**Kick-off memo: rear rim brake caliper for road bicycles**

Our frame customers need a cable-operated caliper that squeezes the rear rim between two rubber pads. We plan 100,000 a year.

**What it fits**
- One hole through the seat-stay bridge; the frame offers no other fixing and no cable stop. An M6 x 1 stud enters from the brake side. From the far side the hole is bored 8 mm, with a 10 mm seat for a nut head 16 mm behind the brake-side face. A 5 mm hexagon key reaches that nut, tightened to 8 to 10 N m.
- Rims 19 to 24 mm wide, with the braking track 40 to 50 mm below the hole.
- A 1.6 mm inner wire and 5 mm housing with a 5.7 mm ferrule, arriving from above on one side.

**What it must do**
- Take 800 N in the cable without permanent bend, while the rim drags each pad along with 200 N.
- Press each pad on the rim with at least 0.9 of the cable's tension, at every reach.
- Touch the rim within 5 mm of cable travel, from 1.5 mm of clearance a side.
- Draw the wire back on release: 20 to 50 N at the cable with the pads on a 20 mm rim.
- Open to 28 mm or more between the pads with the cable slack, so that the wheel comes out.
- Let the rider take up 3 mm of wear on each pad by hand.
- Let a workshop centre the pads with a common spanner, and stay centred.
- Swing as freely after mounting as before.
- Weigh no more than 190 g with pads.
- Live with rain, grit and road salt.

**How we work**
We make bicycle components. Dedicated tooling is fine at this volume. Assembly is by hand at benches, with simple gauges only.

**Design reasoning**

**What the loads do to one hole in the frame**

The cable pulls the two halves of the brake together, and the pads push back on each other through the rim. Those forces close inside the caliper. The drag doesn't. Both pads are dragged the same way, so at the longest reach the mounting carries 2 x 200 N x 50 mm = 20 N m of bending. The arms must take 800 N at the cable, and the bolt must take the 20 N m.

**One pivot, pulled from the side**

A centre-pull brake needs a cable stop above it, which the frame lacks. A dual-pivot brake could give more leverage, but needs a second pivot with its own bolt and bearing, against a 190 g limit. I choose two arms that scissor on the mounting bolt. The Y arm, nearest the frame, holds the housing. The C arm in front of it holds the wire.

On a 20 mm rim the wire runs 48 mm from the bolt. With the pads at 40 mm each presses with about 1.2 times the cable's tension; at 50 mm, 48/50 = 0.96 times, less spring and friction. A 44 mm lever would shorten both arms and use less cable at every reach, but it gives only 0.88 at the end of the slot, short of the 0.9. Spring and friction may take most of the 0.06 in hand, so the pad force must be measured at reach 50. Below 360 N in the cable, the 22.5 N return spring alone brings it under 0.9. A longer lever lowers that limit but can't remove it, so the brief must say from what tension 0.9 counts.

The legs are parallel when the pads stand 24 mm apart, so the widest rim is met squarely. Narrower rims meet the pads a few degrees out, and the rubber has to bed in.

**Slim arms with slots in them**

Each leg is 6.8 mm thick and 13.5 mm wide, with a 5.3 mm slot that lets the pad screw sit 37 to 50 mm from the bolt. At reach 50 the pad pushes with about 770 N, 13 mm below the top of the slot. That is 10 N m on about 59 mm³ of section modulus: 170 MPa before the slot's end and the twist from drag add their share. Aluminium 6061 yields near 275 MPa, which leaves too little. I use 7075-T6.

Even in 7075-T6 I'd expect a 5.6 mm leg to reach yield in one spot at the slot's edge, under 700 N. Bending stress falls with the square of the thickness, so at 6.8 mm that spot sees about (5.6/6.8)² x 770/700 = 0.75 of yield.

Milling 200,000 arms a year from plate would turn most of the metal into chips, and 7075 doesn't cast well. The arms are die forged, trimmed, heat treated, milled, tumbled and painted. Forging asks for 3 degrees of draft, rounded edges, and at least 0.6 mm of stock on the hub faces. Both arms have a window to save mass.

**A pivot that the mounting nut can't pinch**

If the mounting load ran through the arms, tightening the frame nut would stiffen the brake. So the centre bolt has an 8 mm ground journal that runs through both arms and 6 mm on into a steel collar. The collar rests on the journal's end, clamped there by a lock nut. The mounting load passes from frame to toothed washer, lock nut, collar and journal, and leaves the arms alone.

The journal also keeps the thread away from the collar's face, where the bolt alone carries the bending. There, 20 N m on 49.5 mm³ is 404 MPa, against a yield of about 940 MPa for the class 10.9 bolt. A 5.35 mm thread neck would see about 1,330 MPa and fail.

Each arm turns on a lined bush, between greased thrust washers 0.5 mm thick. The total end play is 0.06 mm. Five stacked thicknesses scatter by more than that, so the middle washer is picked in 0.05 mm steps after gauging.

Tightening the frame nut drags the bolt in the direction that unscrews it from the lock nut. High-strength thread locker on the lock nut holds it.

**One spring to open and to centre**

Separate springs for the arms would need matching. One wire spring with two coils bears on both arms, its middle seated in the collar. A 15 mm spanner on the lock nut turns bolt, collar and spring together, which moves both pads sideways. The washer's teeth then bite frame and nut and keep that angle. A screw in the C arm pushes one spring leg up to 1 mm further for fine balance.

The wire is 2 mm patented spring steel. A 1.9 mm wire would draw the cable back with about 18.3 N, under the 20 N asked; 2 mm gives 18.3 x (2/1.9)⁴ = 22.5 N. Acetal forks carry its legs, so steel doesn't rub on paint. A lug on the C arm stops the opening in a groove of the Y arm, with 3 degrees of preload left in each leg.

**Holding and adjusting the cable**

The wire's direction changes as the arms close, so its clamp turns in the C arm's eye. A screw presses a hardened plate on the wire. At 5 N m the screw would pull about 5 kN, 54% of it would land on the wire, and two faces at a friction of 0.15 would hold about 810 N, with almost nothing in hand. So the screw is class 10.9, tightened to 7 N m: 810 x 7/5 = 1,130 N.

For wear, 3 mm off each pad at reach 40 asks for 2 x 3 x 1.2 = 7.2 mm of cable. An adjuster that screws straight into the arm would turn against the housing. Mine has flats and only slides, while a wheel on its thread does the turning. It can rise 10 mm with 4 mm of its flats still guided. Six notches in the wheel drop over a rib on the arm.

**Pads that clamp metal on metal**

Rubber under a screw creeps. Each pad is moulded round a 3 mm steel backbone with a welded nut, and the screw clamps washer, leg, spacer and nut in one metal stack. The pad can slide and swivel to suit the rim before tightening. With 960 N spread along the pad's face, the bending beside the nut is about 320 MPa, against 355 MPa for S355. Drag loads one end more: 200 N x 21/51 x 6.5 mm on 12.5 mm³ can add 43 MPa, which passes yield. The backbone needs more thickness or a stronger steel, then a bending test at reach 40 with the drag on. A sloping fin guides the tyre in from below.

**Processes for the small pieces**

At this volume bolts, screws and nuts are cold formed, with rolled or tapped threads. Collar, swivel, adjuster, wheel and spacers are turned from bar. Flat pieces are stamped, the toothed washer is sintered, and the spring's fork pieces are moulded. Steel and brass pieces are plated against salt. Bushes, thrust washers, the wheel's rubber ring, the swivel's clip and the clamp screw's washer are bought.

**Order of assembly**

1. Weld the pad nuts to the backbones and mould the pads.
2. Press the bushes into the arms; fit tension screw, spring peg and cable clamp.
3. Stack washer, C arm, washer, Y arm and washer on the bolt.
4. Add collar and lock nut dry, gauge the play, change the middle washer if needed, then lock the nut at 6 N m with thread locker and let it cure.
5. Fit spring cap and spring, then adjuster and pads.
6. Add toothed washer and frame nut.

**Check against the brief**

- Frame interface: met; 6.4 threads engage in the frame nut.
- Cable: met, 1.6 mm wire in a 2.5 mm bore and 5.7 mm ferrule in a 5.8 mm cup, from above.
- Reach 40 to 50 mm: met, 37 to 50 mm. Rims 19 to 24 mm: met, 19 mm takes 3.6 of the 12 degrees past parallel at reach 40.
- 800 N without permanent bend: missed by the pad backbone, which passes yield at reach 40 and must be strengthened. The arms are to be tested: at reach 50 I expect the edge of each slot to see about 0.75 of yield in one spot.
- Pad force of 0.9: missed at reach 50 below 360 N in the cable, to be tested above that. At the longest reach it is 48/50 = 0.96, less spring and friction; at 40 mm about 1.2.
- Rim contact within 5 mm of cable: met, 3.6 mm at reach 40, where it is largest.
- Return force of 20 to 50 N: to be tested. My estimate is 22.5 N, only 2.5 N above the least allowed.
- Opening of 28 mm: met, 33 mm at the pads' upper edges at reach 40.
- Wear by hand: met, 10 mm of adjustment for 7.2 mm needed.
- Centring with a spanner: met. Whether the teeth hold it in service is to be tested.
- Free swing after mounting: met by the load path, provided the thread locker has cured.
- Mass: met as drawn, about 177 g.
- Rain, grit and salt: to be tested. The pivot has no seals, only grease and close washers.
- 100,000 a year: the processes suit it, but bench time per brake isn't worked out yet. Picking the middle washer is the one fitting job.

Other weak spots are mine too. The spring works at an estimated 1,680 MPa on the rim, of about 2,100 MPa strength, so it is preset at the factory. Fatigue of the spring and of the slot edges has still to be worked out. A slip of the cable clamp would lose the brake, so its 1,130 N must be proved on a greased wire. The bush edges are highly loaded when drag tilts the arms; I must calculate that pressure before release. With no wheel, and the pads worn or set at a short reach, the cable clamp can meet the adjuster before the pads meet.

design.py (build123d, millimetres) builds the pieces and their assembly, and ends with product, the parts list, where each made piece names the folder of its shop programs. Its other words: bodies: what moves as one, the first standing still; joins: how the copies of a body hold; joints: a tree, each at 0 in the pose drawn; after: joints that move first; holds_by: the pair that keeps a setting, or hand, or load; stops: copies that meet at the end of a range; followers: pushed along until they touch; springs: their two ends; order: each copy with the way it comes from, and how far; show: about six seconds of the product at work; stands: false if it is held, hung or bolted down; mounted: what a wall, door or bench holds; comes_out: pulls right out; part_of: the larger machine; yearly: how many are made in a year; spec: the ratings, loads, sizes and flows of such a product; turn: leaves its place by turning.

FILE: design.py
"""Single-pivot side-pull brake caliper for a road bicycle."""
from functools import cache
from math import asin, cos, degrees, radians, sin, tan

from build123d import *


# Both arms are drawn about the pivot with their legs parallel; z = 0 is the frame side of the Y arm.
OPEN, SHUT, WORN = 7.5, 12, 5  # swing of each arm from parallel: to the open stop, until the pads meet, and further on worn pads
DRAFT, EDGE, STOCK = 3, 1.2, 0.6  # of the forgings
M4, M5, M6, M5_CLEAR, RUN_OUT = 4, 5, 6, 5.3, 0.6
KEY_4, KEY_5, MOUTH_D, MOUTH_ANGLE = 4.1, 5.1, 6.2, 30  # sockets for 4 and 5 mm hexagon keys; the larger has a countersunk mouth

# Pivot
BUSH_BORE, BUSH_D, BUSH_L, BUSH_FIT = 8, 10, 8, 0.04
THRUST_D, THRUST_T, END_PLAY = 14, 0.5, 0.03  # greased plastic washers; the middle one is picked in steps of 0.05 to leave this play to each arm
SEAT_D, Y_BACK, Y_FRONT, C_FRONT = 14.2, 0.3, -8.5, -17.3  # milled thrust faces
C_BACK = Y_FRONT - THRUST_T
RECESS_R = 9.8  # room for the Y arm's hub in the C arm
LUG_R, LUG_D, LUG_TOP, GROOVE_W, GROOVE_TOP = 8.8, 3.2, -6.5, 3.8, -6  # lug on the C arm that stops the opening, and its groove in the Y arm
GROOVE_FROM, GROOVE_TO = degrees((GROOVE_W - LUG_D) / 2 / LUG_R) - 2 * OPEN, 2 * (SHUT + WORN)

# Legs: slotted for a reach of 37 to 50
LEG_IN, LEG_OUT, LEG_W, LEG_Z, LEG_END, LEG_STOCK = 29.2, 36, 13.5, -11.5, 51, 0.4
REACH, REACH_MIN, REACH_MAX, SLOT_W, PAD_SEAT_D = 46, 37, 50, 5.3, 16
LEG_BACK, LEG_FRONT = LEG_Z + LEG_W / 2, LEG_Z - LEG_W / 2
LEG_X0, LEG_X1, LEG_TIP = LEG_IN - LEG_STOCK, LEG_OUT + LEG_STOCK, -LEG_END - LEG_W / 2 + LEG_STOCK
SHOULDER_X, SHOULDER_Z, SHOULDER_EDGE, SHOULDER_ROOT = 28.3, 5, 1.6, 2.2
POST_Y, POST_Z = -18.5, 1.6

# Y arm: outline, window and side view, as corners with their radii
Y_OUTLINE = [(-8.5, -5.5, 6), (2, -8.7, 30), (17, -14.3, 30), (LEG_X0, -24, 18), (LEG_X0, LEG_TIP, 2.2), (LEG_X1, LEG_TIP, 2.2), (LEG_X1, -28, 36),
             (32.8, -10.5, 5), (29, -6, 5), (27.8, 3, 20), (29.5, 16.5, 22), (38, 25.5, 6), (44.5, 28, 2.6), (43.5, 35.5, 2.6),
             (37, 34.5, 6), (25, 19.5, 30), (13, 9, 22), (-8.5, 9, 8)]
Y_WINDOW = [(11, -2, 1.8), (21.3, -11.3, 2.2), (24.3, -7.5, 2.2), (23.7, 2, 25), (25.1, 15.3, 2.2), (16.2, 5.5, 25)]
Y_SIDE = [(45, 0), (-12, 0, 14), (-24, LEG_BACK, 14), (-70, LEG_BACK), (-70, LEG_FRONT), (-30, LEG_FRONT, 8), (-15, -8.2, 12), (7, -8.2, 30), (17, -9, 30), (45, -9)]
Y_PARTING, Y_HEEL = [(-30, LEG_Z), (-13, -6)], -5
BOSS_AT, BOSS_LEAN, BOSS_D, BOSS_L = (42.6, 35.5, -6), 7, 12.5, 8
BOSS_RECESS_D, BOSS_RECESS_L = 8.5, 1.5
GUIDE_L, GUIDE_W, GUIDE_R = 6.2, 5, 1.5  # keeps the adjuster screw from turning
NIB_W, NIB_H = 1, 0.6  # detent for the wheel

# C arm
C_OUTLINE = [(-8, 7.5, 20), (-21, 3, 30), (-31.8, -3, 7), (-LEG_X1, -28, 40), (-LEG_X1, LEG_TIP, 2.2), (-LEG_X0, LEG_TIP, 2.2), (-LEG_X0, -20, 14),
             (-15, -10, 22), (0, -8.4, 40), (20, -8.3, 60), (42, -10.3, 14), (48, -13.3, 7), (56.4, -12, 5.8), (56, 0.8, 5.8),
             (40, 0.5, 40), (14, 3, 30), (3, 9, 9)]
C_WINDOW = [(-12, 2.5, 1.8), (-25, -3.5, 2), (-24.5, -12, 2), (-17, -7, 15), (-12, -5.5, 1.8)]
C_SIDE = [(-70, LEG_BACK), (-7, LEG_BACK, 4), (-2, -9.8, 4), (13, -9.8, 30), (35, -15.5, 30), (60, -15.5),
          (60, -22.8), (35, -22.8, 60), (8, LEG_FRONT, 60), (-70, LEG_FRONT)]
C_PARTING, C_HEEL = [(-15, LEG_Z), (36, -18.5)], -2
EYE_AT, EYE_BACK, EYE_FRONT, EYE_HOLE, EYE_SEAT_D = (49.8, -5.5), -16, -22.3, 7.5, 16

# Centre bolt and what it carries
BOLT_HEAD_D, BOLT_HEAD_H, BOLT_SOCKET, BOLT_L = 13, 3.4, 3, 47.5
BOLT_Z, COLLAR_Z = C_FRONT - END_PLAY - THRUST_T, Y_BACK + END_PLAY + THRUST_T
COLLAR_H, COLLAR_D, COLLAR_FOOT_D, NECK_D = 9.7, 16.6, 15.2, 13.6
PILOT_D, PILOT_L, COLLAR_HOLE, SPRING_SLOT_W = BUSH_BORE + 0.02, 6, 6.1, 2.2  # the journal runs on into the collar, and the lock nut clamps the collar on its end
JOURNAL_D, JOURNAL_L = BUSH_BORE - 0.04, COLLAR_Z + PILOT_L - BOLT_Z  # f7 once plated
BOLT_ROOT_R, BOLT_THREAD = 0.3, JOURNAL_L + 2.5  # a plain neck lies between journal and thread
LOCK_H, LOCK_SKIRT, LOCK_FLATS, LOCK_D = 5.2, 1.9, 15, 16.4
STAR_D, STAR_T, STAR_TEETH, STAR_DEPTH, STAR_R, STAR_HOLE = 13.8, 2.3, 28, 0.6, 0.3, 6.3
STAR_BITE, STAR_FACE_D, STAR_CREST_D = 0.3, 12.2, 13.2  # the teeth rise out of both faces, into the frame and the lock nut
# Recessed nut of the usual road frame: M6 x 1, 8 mm body, 10 mm head, 5 mm key
NUT_Z, NUT_L, NUT_D, NUT_HEAD_D, NUT_HEAD_H, NUT_THREAD, NUT_SOCKET = 23.3, 13.5, 7.9, 9.9, 3, 9, 4.2

# Spring and the two forks that take its legs
WIRE, COIL_R, COIL_PITCH, BRIDGE_R, BRIDGE_ANGLE, BRIDGE_L = 2, 5, 2.4, 6, 35, 15.5
LEFT_ANGLE, LEFT_LEG, RIGHT_ANGLE, RIGHT_LEG, CRANK, CRANK_R, CRANK_AT = 62, 21.5, 49, 11.5, 30, 4, 2
BRIDGE_Z = POST_Z + COIL_PITCH
PRELOAD, PRESET = 3, OPEN + SHUT + WORN  # degrees by which each leg stands out once the spring has been preset over an arm's whole swing
POST_D, FORK_W, CAP_X, CAP_L, PEG_X, PEG_L = 5.6, 2.3, 26.4, 6, 28.4, 5
FORK_LEAN, TENSION_TRAVEL = 10, 1
CAP_HOLE_D, CAP_HOLE_L, PEG_HOLE, PEG_SEAT_D = 2.7, 1.8, 3, 6
PEG_STEM_D, PEG_STEM_L, RIBS, RIBS_D, RIB_R = 3.06, 3.6, 6, 3.2, 0.3  # the ribs crush in the hole
FLANGE_T, TENSION_L, TENSION_PIN_D, TENSION_PIN_L, TENSION_SLOT_W, TENSION_SLOT_L = 1.2, 7, 2.5, 1.6, 0.8, 1.2

# Adjuster, for 5 mm housing with a 5.7 mm ferrule
ADJ_TIP, ADJ_THREAD_END, ADJ_NECK_D, ADJ_FLATS, FLATS_END, ADJ_BORE, ADJ_TRAVEL = -14, 6.2, 4.6, 4.8, 7, 2.5, 5
CUP_D, CUP_Z, CUP_TOP, CUP_BORE, CUP_DEPTH = 7.8, 7.7, 16.7, 5.8, 6
WHEEL_D, WHEEL_H, NOTCHES, NOTCH_DEPTH, RING_BORE, RING_CORD, RING_Z = 12.6, 7.5, 6, 1.2, 10.5, 2.5, 5.2

# Cable clamp, for a 1.6 mm inner wire
SWIVEL_ANGLE, SWIVEL_Z, SWIVEL_D, SWIVEL_FOOT_D, SWIVEL_FOOT = 11, 6.5, 12.2, 9.6, 1.2
STEM_D, STEM_L, STEM_END, CLIP_GROOVE_D, CLIP_GROOVE_W, CLIP_D, CLIP_T = EYE_HOLE - 0.06, EYE_BACK - EYE_FRONT + 0.2, 1.2, 5, 0.8, 11, 0.7
WIRE_GROOVE_D, WIRE_GROOVE_DEPTH, WIRE_OFFSET = 2, 1, 3.9
LEDGE_W, LEDGE_H = 1.2, 0.3  # carries the plate's heel as high as the flattened wire stands, so that the clamp closes square
PLATE_T, PLATE_HEEL, PLATE_EDGE, WASHER_D, WASHER_T = 2, 5.1, 0.4, 10, 1
CLAMP_HEAD_D, CLAMP_TOP_D, CLAMP_HEAD_H, CLAMP_SOCKET, CLAMP_SCREW_L = 9.4, 8, 6, 3.6, 9

# Pads: z runs along the screw, from the braking face to the spacer
PAD_TILT, PAD_SWIVEL, PAD_L, PAD_W, PAD_H, SEAM, RIM_R = 16, 30, 51, 10.4, 14, 5.3, 310
PAD_GROOVE_PITCH, PAD_GROOVE_W, PAD_GROOVE_DEPTH = 15, 1.8, 3.3
FIN_ROOT_W, FIN_W, FIN_Y, FIN_LEAN, FIN_EDGE = 31, 19, -11, 30, 0.8
PIN_X, PIN_D = 19, 3  # holes that the mould's two locating pins leave in the braking face; as wide as the backbone is thick
BONE_L, BONE_W, BONE_END_W, BONE_T, BONE_Z, PIT_DEPTH = 45.5, 8.6, 7.2, 3, 5, 1  # half-sheared pits take those pins, and the welding jig's
PAD_NUT_D, PAD_NUT_H = 9, PAD_H - BONE_Z - BONE_T
WELD_RING_W, WELD_RING_H, WELD_CREST = 1.3, 0.4, 0.4  # ring projection under the nut's rim, drawn before the weld flattens it
SPACER_D, SPACER_T, PAD_WASHER_D, PAD_WASHER_T = 14.6, 3.2, 12, 0.8
PAD_HEAD_D, PAD_HEAD_H, PAD_SOCKET, PAD_SHANK_L, PAD_SCREW_L = 11.4, 6, 3.5, 7.2, 15.7  # the tip clears the backbone with that ring flat

UP = (Align.CENTER, Align.CENTER, Align.MIN)
DOWN = (Align.CENTER, Align.CENTER, Align.MAX)


def shape(corners):
    """A flat face from its corners; a third number rounds that corner."""
    with BuildSketch() as sketch:
        Polygon(*[c[:2] for c in corners], align=None)
        for x, y, radius in (c for c in corners if len(c) == 3):
            fillet(sketch.vertices().sort_by_distance((x, y, 0))[0], radius)
    return sketch.face()


def turned(profile):
    """A round body about z, from corners of (radius, z)."""
    return Solid.revolve(Plane.XZ * shape(profile), 360, Axis.Z)


def hexagon(flats, z0, z1):
    with BuildPart() as prism:
        with BuildSketch(Plane.XY.offset(z0)):
            RegularPolygon(flats / 2, 6, major_radius=False)
        extrude(amount=z1 - z0)
    return prism.part


def ring(outside, bore, height):
    with BuildPart() as washer:
        Cylinder(outside / 2, height, align=UP)
        Hole(bore / 2)
    return washer.part


# ---- Forged arms

BOSS = Pos(BOSS_AT) * Rot(0, 0, BOSS_LEAN) * Rot(-90, 0, 0)  # z is the cable's axis, 0 the seat of the wheel


def ramp(value, ends):
    """The height of a parting that eases from one level to another."""
    (a, za), (b, zb) = ends
    t = min(max((value - a) / (b - a), 0), 1)
    return za + (zb - za) * t * t * (3 - 2 * t)


def y_parting(point):
    return ramp(point.Y, Y_PARTING)


def c_parting(point):
    return ramp(point.X, C_PARTING)


def drafted(outline, parting, draft=DRAFT):
    """A tall prism on an anticlockwise outline, whose walls lean in by the draft above and below the parting."""
    def at(edge, t, level):
        point, inward = edge @ t, Vector(0, 0, 1).cross(edge % t)
        z = parting(point) if level is None else level
        return point + inward * tan(radians(draft)) * abs(z - parting(point)) + Vector(0, 0, z)

    def rail(edge, level):
        n, step = 4 + int(edge.length / 2), 1e-4
        ends = [(at(edge, t + step, level) - at(edge, t, level)) / (step * n) for t in (0, 1 - step)]
        return Edge.make_spline([at(edge, i / n, level) for i in range(n + 1)], ends, parameters=list(range(n + 1)), scale=False)

    edges = shape(outline).outer_wire().order_edges()
    return Solid.make_loft([Wire([rail(e, level) for e in edges]) for level in (-24, None, 7)], ruled=True)


def envelope(side, plane, view, heel):
    """Back and front of an arm: its side view, the shoulder that rises from y = heel, and the round end of its leg."""
    with BuildPart() as shoulder:
        with BuildSketch(Plane.YZ):
            add(shape([(heel, -7), (POST_Y + 4.5, SHOULDER_Z, 6), (POST_Y - 2.5, SHOULDER_Z, 4), (POST_Y - 9, -7)]))
        extrude(amount=side * 70)
        split(bisect_by=Plane((side * SHOULDER_X, 0, POST_Z), z_dir=(side, 0, -tan(radians(2 * DRAFT)))))
        inner = shoulder.faces().sort_by(Axis((0, 0, 0), (side, 0, 0)))[0]
        fillet(inner.edges().sort_by(Axis.Z)[1:], SHOULDER_EDGE)
    with BuildPart() as body:
        with BuildSketch(plane):
            add(shape(view))
        extrude(amount=70, both=True)
        add(shoulder)
        fillet(body.edges(Select.NEW).filter_by_position(Axis.X, -60, 60), SHOULDER_ROOT)
        with BuildSketch(Plane.YZ):
            with Locations((-LEG_END, LEG_Z)):
                Rectangle(30, 30, align=(Align.MAX, Align.CENTER))
                Circle(LEG_W / 2, mode=Mode.SUBTRACT)
        extrude(amount=80, both=True, mode=Mode.SUBTRACT)
    return body.part


def rim_edges(part):
    """The edges where a drafted wall meets the back or the front of a forging."""
    walls = [e for f in part.faces().filter_by(GeomType.BSPLINE) if abs(f.normal_at().Z) < 0.09 for e in f.edges()]
    return [e for e in walls if walls.count(e) == 1]


def leg_cuts(side):
    """The two milled faces of a leg and the slot for the pad screw."""
    with BuildPart() as cuts:
        for x, depth in ((LEG_IN, -SPACER_T), (LEG_OUT, SPACER_T)):
            with BuildSketch(Plane.YZ.offset(side * x)):
                SlotCenterPoint((-LEG_END, LEG_Z), (-REACH_MIN, LEG_Z), PAD_SEAT_D)
            extrude(amount=side * depth)
        with BuildSketch(Plane.YZ.offset(side * LEG_IN)):
            SlotCenterPoint((-(REACH_MIN + REACH_MAX) / 2, LEG_Z), (-REACH_MIN, LEG_Z), SLOT_W)
        extrude(amount=side * (LEG_OUT - LEG_IN))
    return cuts.part


def post(side, x):
    """The place of a spring post on its arm; z points inward."""
    return Plane((side * x, POST_Y, POST_Z), x_dir=(0, -side, 0), z_dir=(-side, 0, 0)).location


@cache
def y_forging():
    with BuildPart() as boss:
        add(turned([(0, -BOSS_L), (BOSS_D / 2, -BOSS_L, 1), (BOSS_D / 2, NIB_H + 2 * STOCK), (0, NIB_H + 2 * STOCK)]))
        with BuildSketch(Plane.YZ):
            top, lean = NIB_H + 2 * STOCK - 0.1, BOSS_D * tan(radians(DRAFT))
            Polygon((0, top), (-BOSS_D, top - lean), (-BOSS_D, lean + 0.1 - BOSS_L), (0, 0.1 - BOSS_L), (BOSS_D, lean + 0.1 - BOSS_L), (BOSS_D, top - lean), align=None)
        extrude(amount=BOSS_D, both=True, mode=Mode.INTERSECT)
    with BuildPart() as arm:
        add(drafted(Y_OUTLINE, y_parting))
        add(drafted(Y_WINDOW, y_parting, -DRAFT), mode=Mode.SUBTRACT)
        add(envelope(1, Plane.YZ, Y_SIDE, Y_HEEL), mode=Mode.INTERSECT)
        fillet(rim_edges(arm.part), EDGE)
        add(BOSS * boss.part)
        r, middle = SEAT_D / 2, Y_PARTING[1][1]
        add(turned([(0, Y_FRONT - STOCK), (r - 0.2, Y_FRONT - STOCK), (r + 0.4, middle), (r - 0.2, Y_BACK + STOCK), (0, Y_BACK + STOCK)]))
    return arm.part


def make_y_arm():
    with BuildPart() as seat:
        Cylinder(BOSS_D, 3, align=UP)
        Box(NIB_W, 2 * BOSS_D, NIB_H, align=UP, mode=Mode.SUBTRACT)
        with BuildSketch():
            RectangleRounded(GUIDE_L, GUIDE_W, GUIDE_R)
        extrude(amount=BOSS_L, both=True)
        floor, r = BOSS_RECESS_L - BOSS_L, BOSS_RECESS_D / 2
        add(turned([(0, -2 * BOSS_L), (r, -2 * BOSS_L), (r, floor), (0, floor + r * tan(radians(31)))]))
    with BuildPart() as arm:
        add(y_forging())
        for z, align in ((Y_BACK, UP), (Y_FRONT, DOWN)):
            with Locations((0, 0, z)):
                Cylinder(SEAT_D, 2 * STOCK, align=align, mode=Mode.SUBTRACT)
        Cylinder(BUSH_D / 2, 40, mode=Mode.SUBTRACT)
        with BuildSketch(Plane.XY.offset(GROOVE_TOP)):
            SlotArc(Edge.make_circle(LUG_R, start_angle=GROOVE_FROM, end_angle=GROOVE_TO), GROOVE_W)
        extrude(amount=Y_FRONT, mode=Mode.SUBTRACT)
        add(leg_cuts(1), mode=Mode.SUBTRACT)
        add(BOSS * seat.part, mode=Mode.SUBTRACT)
        with Locations(post(1, PEG_X)):
            Cylinder(PEG_SEAT_D / 2, PEG_L, align=UP, mode=Mode.SUBTRACT)
            Cylinder(PEG_HOLE / 2, 10, align=DOWN, mode=Mode.SUBTRACT)
    return arm.part


@cache
def c_forging():
    with BuildPart() as arm:
        add(drafted(C_OUTLINE, c_parting))
        add(drafted(C_WINDOW, c_parting, -DRAFT), mode=Mode.SUBTRACT)
        add(envelope(-1, Plane.XZ, C_SIDE, C_HEEL), mode=Mode.INTERSECT)
        fillet(rim_edges(arm.part), EDGE)
        r, floor = SEAT_D / 2, C_BACK - 2
        add(turned([(0, floor), (r, floor), (r - 0.3, C_BACK + STOCK), (0, C_BACK + STOCK)]))
        lean = (LUG_TOP - floor) * tan(radians(DRAFT)) / 2
        add(Pos(LUG_R, 0) * turned([(0, floor), (LUG_D / 2, floor), (LUG_D / 2 - lean, LUG_TOP, 0.6), (0, LUG_TOP)]))
    return arm.part


def make_c_arm():
    with BuildPart() as arm:
        add(c_forging())
        with BuildSketch(Plane.XY.offset(C_BACK)):
            Circle(RECESS_R)
            split(bisect_by=Plane.YZ, keep=Keep.BOTTOM)
            Circle(SEAT_D / 2)
        extrude(amount=-C_BACK, mode=Mode.SUBTRACT)
        for at, d, align in (((0, 0, C_FRONT), SEAT_D, DOWN), ((*EYE_AT, EYE_BACK), EYE_SEAT_D, UP), ((*EYE_AT, EYE_FRONT), EYE_SEAT_D, DOWN)):
            with Locations(at):
                Cylinder(d / 2, 4, align=align, mode=Mode.SUBTRACT)
        Cylinder(BUSH_D / 2, 50, mode=Mode.SUBTRACT)
        with Locations(EYE_AT):
            Cylinder(EYE_HOLE / 2, 50, mode=Mode.SUBTRACT)
        add(leg_cuts(-1), mode=Mode.SUBTRACT)
        with Locations(post(-1, CAP_X)):
            Cylinder(M4 / 2, 10, align=DOWN, mode=Mode.SUBTRACT)
    return arm.part


# ---- Pivot

def rolled_shank(d, pitch, start, length):
    """Profile of a rolled thread from its run-out to the tip."""
    blank = (d - 0.65 * pitch) / 2
    return [(blank, start), (blank, start + pitch), (d / 2, start + pitch), (d / 2, length), (0, length)]


BOLT_HEAD = [(0, -BOLT_HEAD_H), (3.3, -BOLT_HEAD_H, 1), (BOLT_HEAD_D / 2, -1.5, 1.5), (BOLT_HEAD_D / 2, 0, 0.3)]
COLLAR = [(COLLAR_FOOT_D / 2 - 0.3, 0), (COLLAR_FOOT_D / 2, 0.3), (COLLAR_FOOT_D / 2, 2.8), (COLLAR_D / 2 + 0.3, 4.5, 1.8),
          (NECK_D / 2, 7.4, 4), (NECK_D / 2, COLLAR_H - 0.2), (NECK_D / 2 - 0.2, COLLAR_H)]
LOCK_NUT = [(NECK_D / 2, 0, 0.3), (NECK_D / 2, LOCK_SKIRT), (LOCK_D / 2, LOCK_SKIRT + 0.2), (LOCK_D / 2, LOCK_H - 0.5), (LOCK_FLATS / 2 - 0.2, LOCK_H)]
RECESSED_NUT = [(NUT_D / 2 - 0.5, 0), (NUT_D / 2, 0.8), (NUT_D / 2, NUT_L - NUT_HEAD_H, 0.2), (NUT_HEAD_D / 2, NUT_L - NUT_HEAD_H, 0.2),
                (NUT_HEAD_D / 2, NUT_L - 1), (NUT_HEAD_D / 2 - 1.1, NUT_L), (MOUTH_D / 2, NUT_L)]
MOUTH_DEPTH = MOUTH_D / 2 * tan(radians(MOUTH_ANGLE))  # to the apex of its cone


def make_centre_bolt():
    with BuildPart() as bolt:
        (neck, _), *stud = rolled_shank(M6, 1, BOLT_THREAD - 1, BOLT_L)
        add(turned([*BOLT_HEAD, (JOURNAL_D / 2, 0), (JOURNAL_D / 2, JOURNAL_L, 0.15), (neck, JOURNAL_L, BOLT_ROOT_R), *stud]))
        add(hexagon(KEY_4, -BOLT_HEAD_H, BOLT_SOCKET - BOLT_HEAD_H), mode=Mode.SUBTRACT)
    return bolt.part


def bridge_path(radius, run):
    """The spring's bridge seen along the bolt: an arc round it between two tangents."""
    with BuildLine() as path:
        arc = CenterArc((0, 0), radius, 90 - BRIDGE_ANGLE, 2 * BRIDGE_ANGLE)
        Line(arc @ 0 - (arc % 0) * run, arc @ 0)
        Line(arc @ 1, arc @ 1 + (arc % 1) * run)
    return path.wire()

def make_spring_collar():
    with BuildPart() as collar:
        add(turned([(PILOT_D / 2, 0), *COLLAR, (COLLAR_HOLE / 2, COLLAR_H), (COLLAR_HOLE / 2, PILOT_L), (PILOT_D / 2, PILOT_L)]))
        with BuildSketch(Plane.XY.offset(BRIDGE_Z - COLLAR_Z)):
            with BuildLine():
                floor = add(bridge_path(BRIDGE_R - WIRE / 2, COLLAR_D)).vertices().sort_by(Axis.X)
                Polyline(floor[0], (floor[0].X, COLLAR_D), (floor[-1].X, COLLAR_D), floor[-1])
            make_face()
        extrude(amount=SPRING_SLOT_W / 2, both=True, mode=Mode.SUBTRACT)
    return collar.part


def make_lock_nut():
    with BuildPart() as nut:
        add(turned([(M6 / 2, 0), *LOCK_NUT, (M6 / 2, LOCK_H)]))
        add(hexagon(LOCK_FLATS, 0, LOCK_H), mode=Mode.INTERSECT)
    return nut.part


STAR = [Vector(STAR_D / 2 + rise, 0).rotate(Axis.Z, (tooth + part) * 360 / STAR_TEETH)
        for tooth in range(STAR_TEETH) for part, rise in ((0, STAR_R), (0.5, -STAR_DEPTH - STAR_R))]

def star():
    with BuildSketch() as teeth:
        Polygon(*STAR, align=None)
        fillet(teeth.vertices(), STAR_R)
    return teeth.face()


def make_serrated_washer():
    with BuildPart() as washer:
        extrude(star(), STAR_T)
        with Locations((0, 0, 0), Location((0, 0, STAR_T), (180, 0, 0))):
            Cone(STAR_CREST_D / 2, STAR_FACE_D / 2, STAR_BITE, align=UP, mode=Mode.SUBTRACT)
        Hole(STAR_HOLE / 2)
    return washer.part


def make_recessed_nut():
    with BuildPart() as nut:
        add(turned([(M6 / 2, 0), *RECESSED_NUT, (0, NUT_L - MOUTH_DEPTH), (0, NUT_THREAD), (M6 / 2, NUT_THREAD)]))
        Hole(M6 / 2 - 0.5)
        add(hexagon(KEY_5, NUT_L - NUT_SOCKET, NUT_L), mode=Mode.SUBTRACT)
    return nut.part


# ---- Spring

COIL_LEAN = degrees(asin(COIL_PITCH / (4 * COIL_R)))
COIL = [("TURN", -COIL_LEAN), ("BEND", 180, COIL_R), ("TURN", -2 * COIL_LEAN), ("BEND", 180, COIL_R), ("TURN", -COIL_LEAN)]  # one rising turn
CRANK_L = 2 * (COIL_PITCH - CRANK_R * (1 - cos(radians(CRANK)))) / sin(radians(CRANK))  # brings the right leg down to its fork
SPRING = [("FEED", LEFT_LEG), ("BEND", LEFT_ANGLE - BRIDGE_ANGLE, COIL_R), *COIL,
          ("FEED", BRIDGE_L), ("BEND", 2 * BRIDGE_ANGLE, BRIDGE_R), ("FEED", BRIDGE_L),
          *COIL, ("BEND", RIGHT_ANGLE - BRIDGE_ANGLE, COIL_R), ("FEED", CRANK_AT),
          ("TURN", 90), ("BEND", CRANK, CRANK_R), ("FEED", CRANK_L), ("TURN", 180), ("BEND", CRANK, CRANK_R), ("FEED", RIGHT_LEG)]


@cache
def spring_path():
    """The wire's centre line from the left tip to the right, with the bridge centred on the bolt."""
    at, edges = Plane((0, 0, POST_Z), x_dir=Vector(1, 0).rotate(Axis.Z, LEFT_ANGLE), z_dir=(0, 0, -1)).location, []
    for move, amount, *radius in SPRING:
        if move == "TURN":
            at *= Rot(amount, 0, 0)
            continue
        edge = Edge.make_line((0, 0), (amount, 0)) if move == "FEED" else Pos(0, *radius) * Edge.make_circle(*radius, start_angle=-90, end_angle=amount - 90)
        edges.append(at * edge)
        at *= Pos(edge @ 1) * Rot(0, 0, amount if move == "BEND" else 0)
    centre = max((e for e in edges if e.geom_type == GeomType.CIRCLE), key=lambda e: e.radius).arc_center
    return [Pos(-centre.X, -centre.Y) * e for e in edges]


def spring_leg(side):
    """Root and tip of the straight end of a leg."""
    first, *_, last = spring_path()
    return (first @ 1, first @ 0) if side < 0 else (last @ 0, last @ 1)


def make_return_spring():
    with BuildPart() as spring:
        with BuildSketch(Plane(spring_path()[0] @ 0, z_dir=spring_path()[0] % 0)):
            Circle(WIRE / 2)
        sweep(path=Wire(spring_path()))
    return spring.part


def forked_nose(side, x, length):
    """A round-nosed post, forked across its end. The floor falls away toward the coil, so the spring's leg bears on its far edge."""
    root, tip = spring_leg(side)
    leg = Plane((Rot(0, 0, side * OPEN) * post(side, x)).inverse() * Plane(root, x_dir=(tip - root) * side, z_dir=(0, 0, 1)).location * Pos(0, WIRE / 2))
    edge = Axis(leg.origin, leg.x_dir).intersect(Plane.YZ.offset(side * (POST_D / 2 - 0.2)))
    with BuildPart() as nose:
        add(turned([(0, 0), (POST_D / 2, 0), (POST_D / 2 - 0.1, length - 3.5, 8), (POST_D / 2 - 0.7, length, 1.2), (0, length)]))
        with Locations(Plane(edge, leg.x_dir, leg.z_dir).location * Rot(0, 0, -side * FORK_LEAN)):
            Box(60, 10, FORK_W, align=(Align.CENTER, Align.MAX, Align.CENTER), mode=Mode.SUBTRACT)
    return nose.part


def make_spring_cap():
    with BuildPart() as cap:
        add(forked_nose(-1, CAP_X, CAP_L))
        Cylinder(CAP_HOLE_D / 2, CAP_HOLE_L, align=UP, mode=Mode.SUBTRACT)
    return cap.part


def make_spring_peg():
    with BuildPart() as peg:
        add(forked_nose(1, PEG_X, PEG_L))
        Cylinder(PEG_STEM_D / 2, PEG_STEM_L, align=DOWN)
        chamfer(peg.edges().sort_by(Axis.Z)[0], 0.3)
        with PolarLocations(RIBS_D / 2 - RIB_R, RIBS):
            add(turned([(0, 0), (RIB_R, 0), (RIB_R, 1.2 - PEG_STEM_L), (0, 0.5 - PEG_STEM_L)]))
    return peg.part


TENSION_HEAD = [(0, -TENSION_PIN_L), (TENSION_PIN_D / 2, -TENSION_PIN_L, 0.3), (TENSION_PIN_D / 2, 0), (POST_D / 2, 0, 0.2), (POST_D / 2, FLANGE_T, 0.2)]


def make_tension_screw():
    with BuildPart() as screw:
        add(turned([*TENSION_HEAD, *rolled_shank(M4, 0.7, FLANGE_T, TENSION_L)]))
        with Locations((0, 0, TENSION_L)):
            Box(POST_D, TENSION_SLOT_W, TENSION_SLOT_L, align=DOWN, mode=Mode.SUBTRACT)
    return screw.part


# ---- Adjuster and cable clamp

ADJUSTER = [(M6 / 2 - 0.7, ADJ_TIP), (M6 / 2, ADJ_TIP + 0.7), (M6 / 2, ADJ_THREAD_END), (ADJ_NECK_D / 2, ADJ_THREAD_END), (ADJ_NECK_D / 2, CUP_Z),
            (CUP_D / 2, CUP_Z), (CUP_D / 2, CUP_TOP, 0.8)]
WHEEL = [(WHEEL_D / 2 - 0.8, 0), (WHEEL_D / 2, 2), (WHEEL_D / 2, WHEEL_H - 0.4), (WHEEL_D / 2 - 0.4, WHEEL_H)]
SWIVEL_STEM = [(STEM_D / 2 - 0.3, -STEM_L - CLIP_GROOVE_W - STEM_END), (STEM_D / 2, 0.3 - STEM_L - CLIP_GROOVE_W - STEM_END), (STEM_D / 2, 0), (SWIVEL_FOOT_D / 2, 0)]
SWIVEL_DOME = [(SWIVEL_D / 2, 3.5, 8), (SWIVEL_D / 2, SWIVEL_Z + SWIVEL_D / 2, SWIVEL_D / 2 - 0.2), (0, SWIVEL_Z + SWIVEL_D / 2)]
PLATE = [(-SWIVEL_D / 2, -PLATE_HEEL, 2.5), (SWIVEL_D / 2, -PLATE_HEEL, 2.5), (SWIVEL_D / 2, SWIVEL_D / 2, SWIVEL_D / 2 - 0.2), (-SWIVEL_D / 2, SWIVEL_D / 2, SWIVEL_D / 2 - 0.2)]
CLAMP_HEAD = [(0, MOUTH_DEPTH - CLAMP_HEAD_H), (MOUTH_D / 2, -CLAMP_HEAD_H), (CLAMP_TOP_D / 2, -CLAMP_HEAD_H, 0.5), (CLAMP_HEAD_D / 2, 0, 0.4)]
CLAMP = Pos(0, 0, SWIVEL_Z) * Rot(90, 0, 0)  # on the swivel; z is the screw's axis, 0 the clamping face


def make_adjuster_screw():
    with BuildPart() as screw:
        floor = CUP_TOP - CUP_DEPTH
        add(turned([(ADJ_BORE / 2, ADJ_TIP), *ADJUSTER, (CUP_BORE / 2, CUP_TOP), (CUP_BORE / 2, floor),
                    (ADJ_BORE / 2, floor - (CUP_BORE - ADJ_BORE) / 2 * tan(radians(20)))]))
        with Locations(*[(0, side * (ADJ_FLATS + M6) / 2, FLATS_END) for side in (-1, 1)]):
            Box(M6, M6, CUP_Z - ADJ_TIP, align=DOWN, mode=Mode.SUBTRACT)
    return screw.part


def make_adjuster_wheel():
    with BuildPart() as wheel:
        add(turned([(M6 / 2, 0), *WHEEL, (M6 / 2, WHEEL_H)]))
        with Locations((0, 0, RING_Z)):
            add(Pos(0, 0, -RING_CORD / 2) * ring(2 * WHEEL_D, RING_BORE, RING_CORD), mode=Mode.SUBTRACT)
        for i in range(NOTCHES // 2):
            with BuildSketch(Plane.XZ.rotated((0, 0, i * 360 / NOTCHES))):
                Polygon((-NOTCH_DEPTH, 0), (NOTCH_DEPTH, 0), (0, NOTCH_DEPTH), align=None)
            extrude(amount=WHEEL_D, both=True, mode=Mode.SUBTRACT)
    return wheel.part


def make_clamp_swivel():
    with BuildPart() as swivel:
        add(turned([(0, SWIVEL_STEM[0][1]), *SWIVEL_STEM, *SWIVEL_DOME]))
        add(Pos(0, 0, -STEM_L - CLIP_GROOVE_W) * ring(2 * STEM_D, CLIP_GROOVE_D, CLIP_GROOVE_W), mode=Mode.SUBTRACT)
        with Locations((0, -LEDGE_H, SWIVEL_FOOT), (0, 0, SWIVEL_FOOT + LEDGE_W)):
            Box(20, 20, 20, align=(Align.CENTER, Align.MAX, Align.MIN), mode=Mode.SUBTRACT)
        with Locations(CLAMP):
            Cylinder(M5 / 2, SWIVEL_D, align=DOWN, mode=Mode.SUBTRACT)
            with Locations((0, WIRE_OFFSET, WIRE_GROOVE_D / 2 - WIRE_GROOVE_DEPTH)):
                Cylinder(WIRE_GROOVE_D / 2, 20, rotation=(0, 90, 0), mode=Mode.SUBTRACT)
    return swivel.part


def make_clamp_plate():
    with BuildPart() as plate:
        extrude(shape(PLATE), PLATE_T)
        fillet(plate.edges().group_by(Axis.Z)[-1], PLATE_EDGE)
        Hole(M5_CLEAR / 2)
    return plate.part


def make_clamp_screw():
    with BuildPart() as screw:
        add(turned([*CLAMP_HEAD, *rolled_shank(M5, 0.8, 0, CLAMP_SCREW_L)]))
        add(hexagon(KEY_5, -CLAMP_HEAD_H, CLAMP_SOCKET - CLAMP_HEAD_H), mode=Mode.SUBTRACT)
    return screw.part


# ---- Pads

PIN_Y = -PIN_X ** 2 / (2 * RIM_R)  # on the rim's curve
PINS = [(-PIN_X, PIN_Y), (PIN_X, PIN_Y)]
BONE = [(-BONE_L / 2, PIN_Y - BONE_END_W / 2, 3), (0, -BONE_W / 2, 20), (BONE_L / 2, PIN_Y - BONE_END_W / 2, 3),
        (BONE_L / 2, PIN_Y + BONE_END_W / 2, 3), (0, BONE_W / 2, 20), (-BONE_L / 2, PIN_Y + BONE_END_W / 2, 3)]
FIN_FRONT = Plane((0, FIN_Y, SEAM), x_dir=(1, 0, 0), z_dir=Vector(0, -1, 0).rotate(Axis.X, FIN_LEAN))
PAD_NUT = [(PAD_NUT_D / 2 - WELD_RING_W, WELD_RING_H), *[((PAD_NUT_D - WELD_RING_W + side * WELD_CREST) / 2, 0) for side in (-1, 1)],
           (PAD_NUT_D / 2, WELD_RING_H), (PAD_NUT_D / 2, PAD_NUT_H)]
SPACER = [(SPACER_D / 2 - 0.3, 0), (SPACER_D / 2, 0.3), (SPACER_D / 2, SPACER_T - 0.3), (SPACER_D / 2 - 0.3, SPACER_T)]
PAD_HEAD = [(0, -PAD_HEAD_H), (3.4, -PAD_HEAD_H, 0.6), (PAD_HEAD_D / 2 - 0.3, -3, 7), (PAD_HEAD_D / 2, 0, 0.4)]


def make_pad_backbone():
    with BuildPart() as bone:
        extrude(shape(BONE), BONE_T)
        with Locations(*PINS):
            Cylinder(PIN_D / 2, BONE_T + PIT_DEPTH, align=UP)
            Cylinder(PIN_D / 2, PIT_DEPTH, align=UP, mode=Mode.SUBTRACT)
    return bone.part


def make_pad_nut():
    return turned([(M5 / 2, WELD_RING_H), *PAD_NUT, (M5 / 2, PAD_NUT_H)])


@cache
def pad_block():
    """The outside of the pad: it follows the rim's curve, and its fin guides the tyre."""
    half = (PAD_L - PAD_W) / 2
    centre_line = ThreePointArc((-half, -half ** 2 / (2 * RIM_R)), (0, 0), (half, -half ** 2 / (2 * RIM_R)))
    with BuildPart() as back:
        with BuildSketch(Plane.XY.offset(SEAM)):
            SlotArc(centre_line, PAD_W)
        extrude(amount=PAD_H, taper=3)
        crest = [(30, SEAM), (30, 8.8), (15, 11, 25), (6, PAD_H, 6)]
        extrude(Plane.XZ * shape([*crest, *[(-x, *rest) for x, *rest in crest[::-1]]]), PAD_W, both=True, mode=Mode.INTERSECT)
        fillet([e for f in back.faces() if f.normal_at().Z > 0.5 for e in f.edges() if abs(e.center().Y) > 2 or abs(e.center().X) > half], 3)
    with BuildPart() as fin:
        with BuildSketch(Plane.XZ.offset(3.5)):
            add(shape([(-FIN_ROOT_W / 2, SEAM), (FIN_ROOT_W / 2, SEAM), (0, PAD_H, 4)]))
        with BuildSketch(FIN_FRONT):
            add(shape([(-FIN_W / 2, 0), (FIN_W / 2, 0), (0, 10.5, 3)]))
        loft()
        fillet(fin.faces().sort_by(Axis.Y)[0].edges().sort_by(Axis.Z)[1:], FIN_EDGE)
    with BuildPart() as pad:
        for z, narrower in ((0, 1.6), (SEAM - 2, 1.2), (SEAM, 0)):
            with BuildSketch(Plane.XY.offset(z)):
                SlotArc(centre_line, PAD_W - narrower)
        loft(ruled=True)
        add([back.part, fin.part])
        add(turned([(0, SEAM), (PAD_W / 2 + 0.8, SEAM), (PAD_W / 2 + 0.2, PAD_H, 0.6), (0, PAD_H)]))
        w = PAD_GROOVE_W / 2
        with BuildSketch(Plane.XZ):
            with GridLocations(PAD_GROOVE_PITCH, 0, 3, 1):
                add(shape([(-w - 0.1, -1), (w + 0.1, -1), (w - 0.1, PAD_GROOVE_DEPTH, 0.5), (0.1 - w, PAD_GROOVE_DEPTH, 0.5)]))
        extrude(amount=PAD_W, both=True, mode=Mode.SUBTRACT)
        with Locations(*PINS):
            Cylinder(PIN_D / 2, BONE_Z + PIT_DEPTH, align=UP, mode=Mode.SUBTRACT)
    return pad.part


def pad_insert():
    """The room that backbone and nut take in the rubber."""
    return Pos(0, 0, BONE_Z) * (make_pad_backbone() + Pos(0, 0, BONE_T) * turned([(0, 0), *PAD_NUT[2:], (0, PAD_NUT_H)]))


def make_pad():
    with BuildPart() as pad:
        add(pad_block())
        add(pad_insert(), mode=Mode.SUBTRACT)
    return pad.part


def make_pad_spacer():
    return turned([(M5_CLEAR / 2, 0), *SPACER, (M5_CLEAR / 2, SPACER_T)])


def make_pad_washer():
    return ring(PAD_WASHER_D, M5_CLEAR, PAD_WASHER_T)


def make_pad_screw():
    with BuildPart() as screw:
        add(turned([*PAD_HEAD, (M5 / 2, 0), (M5 / 2, PAD_SHANK_L), *rolled_shank(M5, 0.8, PAD_SHANK_L + RUN_OUT, PAD_SCREW_L)]))
        add(hexagon(KEY_4, -PAD_HEAD_H, PAD_SOCKET - PAD_HEAD_H), mode=Mode.SUBTRACT)
    return screw.part


# ---- Bought parts

def make_bush():
    with BuildPart() as bush:
        add(ring(BUSH_D + BUSH_FIT, BUSH_BORE, BUSH_L))
        chamfer(bush.edges().filter_by(GeomType.CIRCLE), 0.2)
    return bush.part


def make_clip():
    with BuildPart() as clip:
        add(ring(CLIP_D, CLIP_GROOVE_D, CLIP_T))
        Box(CLIP_D, CLIP_GROOVE_D - 0.9, 2, align=(Align.MIN, Align.CENTER, Align.CENTER), mode=Mode.SUBTRACT)
    return clip.part


def make_grip_ring():
    return Solid.make_torus((RING_BORE + RING_CORD) / 2, RING_CORD / 2)


# ---- Assembly

FRAME = Pos(0, 0, 36)
Y_ARM, C_ARM = FRAME * Rot(0, 0, OPEN), FRAME * Rot(0, 0, -OPEN)
ADJUST, CAP, PEG = Y_ARM * BOSS, C_ARM * post(-1, CAP_X), Y_ARM * post(1, PEG_X)
SWIVEL = C_ARM * Pos(*EYE_AT, EYE_BACK) * Rot(0, 0, SWIVEL_ANGLE)
FLIP = Rot(180, 0, 0)
PADS = [arm * Pos(side * (LEG_IN - SPACER_T - PAD_H), -REACH, LEG_Z) * Rot(-PAD_TILT, 0, 0) * Rot(0, side * 90, 0) for side, arm in ((-1, C_ARM), (1, Y_ARM))]
PAD_OUT = PAD_H + SPACER_T + LEG_OUT - LEG_IN

if __name__ == "__main__":
    bush, thrust_washer = make_bush(), ring(THRUST_D, BUSH_BORE + 0.1, THRUST_T)
    pad, backbone, pad_nut, spacer, pad_washer, pad_screw = make_pad(), make_pad_backbone(), make_pad_nut(), make_pad_spacer(), make_pad_washer(), make_pad_screw()
    assembly = Compound(children=[
        FRAME * Pos(0, 0, BOLT_Z) * make_centre_bolt(),  # Centre bolt-1
        FRAME * Pos(0, 0, BOLT_Z) * thrust_washer,  # Thrust washer-1
        C_ARM * make_c_arm(),  # C arm-1
        C_ARM * Pos(0, 0, (C_FRONT + C_BACK - BUSH_L) / 2) * bush,  # Pivot bush-1
        FRAME * Pos(0, 0, C_BACK) * thrust_washer,  # Middle washer-1
        Y_ARM * make_y_arm(),  # Y arm-1
        Y_ARM * Pos(0, 0, (Y_FRONT + Y_BACK - BUSH_L) / 2) * bush,  # Pivot bush-2
        FRAME * Pos(0, 0, COLLAR_Z - THRUST_T) * thrust_washer,  # Thrust washer-2
        FRAME * Pos(0, 0, COLLAR_Z) * make_spring_collar(),  # Spring collar-1
        FRAME * Pos(0, 0, COLLAR_Z + COLLAR_H) * make_lock_nut(),  # Lock nut-1
        FRAME * Pos(0, 0, COLLAR_Z + COLLAR_H + LOCK_H) * make_serrated_washer(),  # Serrated washer-1
        FRAME * Pos(0, 0, NUT_Z) * make_recessed_nut(),  # Recessed nut-1
        FRAME * make_return_spring(),  # Return spring-1
        CAP * FLIP * make_tension_screw(),  # Tension screw-1
        CAP * make_spring_cap(),  # Spring cap-1
        PEG * make_spring_peg(),  # Spring peg-1
        ADJUST * make_adjuster_screw(),  # Adjuster screw-1
        ADJUST * make_adjuster_wheel(),  # Adjuster wheel-1
        ADJUST * Pos(0, 0, RING_Z) * make_grip_ring(),  # Grip ring-1
        SWIVEL * make_clamp_swivel(),  # Clamp swivel-1
        SWIVEL * Pos(0, 0, -STEM_L - CLIP_GROOVE_W) * make_clip(),  # Clip-1
        SWIVEL * CLAMP * Pos(0, 0, LEDGE_H) * make_clamp_plate(),  # Clamp plate-1
        SWIVEL * CLAMP * Pos(0, 0, LEDGE_H + PLATE_T) * ring(WASHER_D, M5_CLEAR, WASHER_T),  # Clamp washer-1
        SWIVEL * CLAMP * Pos(0, 0, LEDGE_H + PLATE_T + WASHER_T) * FLIP * make_clamp_screw(),  # Clamp screw-1
        *[at * pad for at in PADS],  # Pad
        *[at * Pos(0, 0, BONE_Z) * backbone for at in PADS],  # Pad backbone
        *[at * Pos(0, 0, BONE_Z + BONE_T) * pad_nut for at in PADS],  # Pad nut
        *[at * Pos(0, 0, PAD_H) * spacer for at in PADS],  # Pad spacer
        *[at * Pos(0, 0, PAD_OUT) * pad_washer for at in PADS],  # Pad washer
        *[at * Pos(0, 0, PAD_OUT + PAD_WASHER_T) * FLIP * pad_screw for at in PADS],  # Pad screw
    ])


def spot(place, *xyz):
    return list((place * Pos(*xyz)).position)


def way(place, *xyz):
    return list((place * Pos(*xyz)).position - place.position)


def made(material, finish, **more):
    return {"material": material, "finish": finish, **more}


def thread(male, d, pitch, start, end):
    return {"male": male, "d": d, "pitch": pitch, "from": start, "to": end}


def put(copies, place, z, travel):
    """An assembly step: the copies come along the z axis of a place."""
    return {"put": copies.split(", "), "from": way(place, 0, 0, z), "travel": travel}

PIECES = {
    "Y arm": made("aluminium 7075-T6", "#16161a paint"),
    "C arm": made("aluminium 7075-T6", "#16161a paint", threads=[thread(False, M4, 0.7, [-SHOULDER_X, POST_Y, POST_Z], [-LEG_OUT, POST_Y, POST_Z])]),
    "Centre bolt": made("bolt steel 23MnB4", "nickel", threads=[thread(True, M6, 1, [0, 0, BOLT_THREAD], [0, 0, BOLT_L])]),
    "Spring collar": made("steel C45", "chrome"),
    "Lock nut": made("cold-heading steel C10C", "chrome", threads=[thread(False, M6, 1, [0, 0, 0], [0, 0, LOCK_H])]),
    "Serrated washer": made("sintered steel", "nickel"),
    "Recessed nut": made("bolt steel 23MnB4", "zinc steel", threads=[thread(False, M6, 1, [0, 0, 0], [0, 0, NUT_THREAD])]),
    "Return spring": made("spring steel", "chrome", flexible=True),  # patented wire, EN 10270-1 DH
    "Tension screw": made("cold-heading steel C10C", "nickel", threads=[thread(True, M4, 0.7, [0, 0, FLANGE_T + 0.7], [0, 0, TENSION_L])]),
    "Spring cap": made("acetal (POM)", "black plastic"),
    "Spring peg": made("acetal (POM)", "black plastic"),
    "Adjuster screw": made("brass C360", "nickel", threads=[thread(True, M6, 1, [0, 0, ADJ_TIP], [0, 0, ADJ_THREAD_END])]),
    "Adjuster wheel": made("brass C360", "nickel", threads=[thread(False, M6, 1, [0, 0, 0], [0, 0, WHEEL_H])]),
    "Clamp swivel": made("free-cutting steel 11SMnPb30", "nickel", threads=[thread(False, M5, 0.8, [0, 0, SWIVEL_Z], [0, SWIVEL_D / 2, SWIVEL_Z])]),
    "Clamp plate": made("steel C45", "nickel"),
    "Clamp screw": made("bolt steel 23MnB4", "nickel", threads=[thread(True, M5, 0.8, [0, 0, 0.8], [0, 0, CLAMP_SCREW_L])]),
    "Pad": made("rubber NBR", "black rubber"),
    "Pad backbone": made("structural steel S355", "zinc steel"),
    "Pad nut": made("cold-heading steel C10C", "zinc steel", threads=[thread(False, M5, 0.8, [0, 0, WELD_RING_H], [0, 0, PAD_NUT_H])]),
    "Pad spacer": made("aluminium 6061-T6", "aluminium"),
    "Pad washer": made("steel C45", "nickel"),
    "Pad screw": made("bolt steel 23MnB4", "chrome", threads=[thread(True, M5, 0.8, [0, 0, 8.5], [0, 0, PAD_SCREW_L])]),
}
PAD_PIECES = ("Pad", "Pad backbone", "Pad nut", "Pad spacer", "Pad washer", "Pad screw")
PIVOT, SWING, ADJ_OUT = spot(FRAME, 0, 0, 0), 2 * (OPEN + SHUT), WHEEL_H - ADJ_TIP + 1
ON_RIM, CABLE_PULL, RIM_DRAG = 10, 800, 200  # swing onto a 20 mm rim; newtons in the cable, and along each pad when the rear wheel skids

product = {
    "name": "Single-pivot road brake caliper",
    "yearly": 100000,
    "part_of": "bicycle",
    "stands": False,
    "mounted": ["Serrated washer-1"],  # the recessed nut draws it against the frame
    "pieces": {
        **{name: {"folder": name.lower().replace(" ", "_"), **piece} for name, piece in PIECES.items()},
        "Pivot bush": {"bought": "wrapped composite bush 8 x 10 x 8", "material": "mild steel strip with sintered bronze and PTFE lining", "finish": "tin-plated steel", "grams": 1.7},
        **{name: {"bought": "plastic thrust washer 8 x 14 x 0.5, acetal with PTFE", "material": "acetal (POM)", "finish": "black plastic", "grams": 0.1}
           for name in ("Thrust washer", "Middle washer")},
        "Grip ring": {"bought": "ORING 10x2.5", "finish": "black rubber"},  # drawn as stretched into its groove
        "Clip": {"bought": "DIN6799 5"},
        "Clamp washer": {"bought": "ISO7089 M5"},
    },
    "bodies": {
        "frame": ["Centre bolt-1"],
        "C arm": ["C arm-1", "Pivot bush-1"],
        "tension screw": ["Tension screw-1"],
        "cap": ["Spring cap-1"],
        "Y arm": ["Y arm-1", "Pivot bush-2", "Spring peg-1"],
        "left pad": [f"{name}-1" for name in PAD_PIECES],
        "right pad": [f"{name}-2" for name in PAD_PIECES],
        "swivel": ["Clamp swivel-1", "Clip-1", "Clamp plate-1", "Clamp washer-1", "Clamp screw-1"],
        "adjuster": ["Adjuster screw-1"],
        "wheel": ["Adjuster wheel-1", "Grip ring-1"],
    },
    "joins": [
        ["Pivot bush-1", "C arm-1", "press"], ["Pivot bush-2", "Y arm-1", "press"],
        ["Spring peg-1", "Y arm-1", "press"],
        # High-strength thread locker keeps the recessed nut from turning the bolt out of its lock nut; the neck takes the surplus
        ["Lock nut-1", "Centre bolt-1", "glue"],
        # The nut is projection welded on its ring; the rubber bonds to the primed steel
        *[[f"{a}-{n}", f"{b}-{n}", how] for n in (1, 2) for a, b, how in (("Pad nut", "Pad backbone", "weld"), ("Pad", "Pad backbone", "overmould"), ("Pad", "Pad nut", "overmould"))],
    ],
    "joints": [
        # Each range is the whole closing; in use the cable moves both arms at once, through half of it each
        *[{"name": f"{arm} swing", "type": "hinge", "on": "frame", "moves": arm, "at": PIVOT, "axis": [0, 0, z], "range": [0, SWING]} for arm, z in (("C arm", 1), ("Y arm", -1))],
        # The spring's leg keeps the cap from turning, and loads the screw's thread so that it stays set
        {"name": "tension", "type": "screw", "on": "C arm", "moves": "tension screw", "at": spot(CAP, 0, 0, 0), "axis": way(CAP, 0, 0, 1), "pitch": 0.7,
         "range": [0, 360 * TENSION_TRAVEL / 0.7], "holds_by": ["Tension screw-1", "C arm-1"]},
        {"name": "cap", "type": "slide", "on": "C arm", "moves": "cap", "at": spot(CAP, 0, 0, 0), "axis": way(CAP, 0, 0, 1), "range": [0, TENSION_TRAVEL]},
        {"name": "swivel", "type": "hinge", "on": "C arm", "moves": "swivel", "at": spot(SWIVEL, 0, 0, 0), "axis": [0, 0, 1], "range": [-31, 210], "holds_by": "load"},
        # In use the housing presses the wheel's notches on the boss, and turning the wheel lifts the screw in the same move
        {"name": "adjuster lift", "type": "slide", "on": "Y arm", "moves": "adjuster", "at": spot(ADJUST, 0, 0, 0), "axis": way(ADJUST, 0, 0, 1),
         "range": [0, ADJ_OUT], "comes_out": True},
        {"name": "adjuster wheel", "type": "screw", "on": "adjuster", "moves": "wheel", "at": spot(ADJUST, 0, 0, 0), "axis": way(ADJUST, 0, 0, -1), "pitch": 1,
         "range": [0, 360 * ADJ_OUT], "after": {"adjuster lift": ADJ_OUT}, "comes_out": True, "holds_by": ["Adjuster wheel-1", "Y arm-1"]},
        *[{"name": f"{name} pad", "type": "turn-slide", "on": arm, "moves": f"{name} pad", "at": spot(at, 0, 0, PAD_OUT), "axis": way(place, 0, -1, 0), "about": way(place, 1, 0, 0),
           "range": {"slide": [REACH_MIN - REACH, REACH_MAX - REACH], "turn": [PAD_TILT - PAD_SWIVEL, PAD_TILT + PAD_SWIVEL]}, "holds_by": [f"Pad washer-{n}", f"{arm}-1"]}
          for n, name, arm, place, at in ((1, "left", "C arm", C_ARM, PADS[0]), (2, "right", "Y arm", Y_ARM, PADS[1]))],
    ],
    "stops": [{"joint": f"{arm} swing", "at": at, "between": pair} for arm in ("C arm", "Y arm")
              for at, pair in ((0, ["Y arm-1", "C arm-1"]), (SWING, ["Pad-1", "Pad-2"]))],
    "followers": [{"joint": "cap", "between": ["Spring cap-1", "Tension screw-1"], "toward": -1}],
    "springs": [{"copy": "Return spring-1", "from": ["cap", spot(FRAME, *spring_leg(-1)[-1])], "to": ["Y arm", spot(FRAME, *spring_leg(1)[-1])]}],
    "order": [
        {"put": ["Centre bolt-1"]},
        put("Thrust washer-1", FRAME, 1, 50),
        {"group": "C arm", "steps": [
            {"put": ["C arm-1"]},
            put("Pivot bush-1", FRAME, 1, 20),
            put("Tension screw-1", CAP, 1, 10),
            put("Clamp swivel-1", FRAME, 1, 15),
            {"put": ["Clip-1"], "from": way(SWIVEL, -1, 0, 0), "travel": 12},
            *[put(copy, SWIVEL * CLAMP, 1, 12) for copy in ("Clamp plate-1", "Clamp washer-1", "Clamp screw-1")]]},
        put("@C arm", FRAME, 1, 55),
        put("Middle washer-1", FRAME, 1, 45),
        {"group": "Y arm", "steps": [{"put": ["Y arm-1"]}, put("Pivot bush-2", FRAME, 1, 15), put("Spring peg-1", PEG, 1, 8)]},
        put("@Y arm", FRAME, 1, 55),
        *[put(copy, FRAME, 1, 35) for copy in ("Thrust washer-2", "Spring collar-1", "Lock nut-1")],
        put("Spring cap-1", CAP, 1, 5),
        {"put": ["Return spring-1"], "path": [[0, 5, 0], [0, 0, 35]]},  # its legs are sprung into the forks once the bridge is seated
        {"group": "adjuster", "steps": [{"put": ["Adjuster wheel-1"]}, put("Grip ring-1", ADJUST, 1, 8), put("Adjuster screw-1", ADJUST, 1, 25)]},
        put("@adjuster", ADJUST, 1, 20),
        # The rubber is moulded round backbone and nut, not pushed on
        *[step for n, at in zip((1, 2), PADS) for step in (
            {"group": f"pad {n}", "steps": [{"put": [f"Pad backbone-{n}"]}, put(f"Pad nut-{n}", at, 1, 10), put(f"Pad-{n}", at, -1, 15), put(f"Pad spacer-{n}", at, 1, 10)]},
            {"put": [f"@pad {n}"], "path": [way(at, 0, 0, -2), [0, -50, 0]]},
            put(f"Pad washer-{n}", at, 1, 10),
            put(f"Pad screw-{n}", at, 1, 20))],
        put("Serrated washer-1", FRAME, 1, 20),
        put("Recessed nut-1", FRAME, 1, 12),
    ],
    "show": [
        {"move": {"swivel": 85, "left pad.turn": PAD_TILT, "right pad.turn": PAD_TILT}, "seconds": 1},
        *[{"move": {"C arm swing": at, "Y arm swing": at}, "seconds": 0.9} for at in (ON_RIM, 0, SWING / 2, 0)],
        {"move": {"adjuster lift": ADJ_TRAVEL + 1}, "seconds": 0.4},
        {"move": {"adjuster wheel": 360 * ADJ_TRAVEL}, "seconds": 1},
        {"move": {"adjuster lift": ADJ_TRAVEL}, "seconds": 0.2},
    ],
    "spec": {
        "grams": 177,
        "mates": [["Centre bolt-1", "M6"]],
        "loads": [{"on": "Clamp swivel-1", "newtons": CABLE_PULL, "way": way(FRAME, 0, 1, 0), "at": spot(SWIVEL * CLAMP, 0, WIRE_OFFSET, 0)},
                  {"on": "Adjuster screw-1", "newtons": CABLE_PULL, "way": way(ADJUST, 0, 0, -1), "at": spot(ADJUST, 0, 0, CUP_TOP - CUP_DEPTH)},
                  *[{"on": f"Pad-{n}", "newtons": newtons, "way": way(at, *toward), "at": spot(at, 0, 0, 0)}
                    for n, at, along in zip((1, 2), PADS, (1, -1)) for newtons, toward in ((CABLE_PULL, (0, 0, 1)), (RIM_DRAG, (along, 0, 0)))]],
    },
}
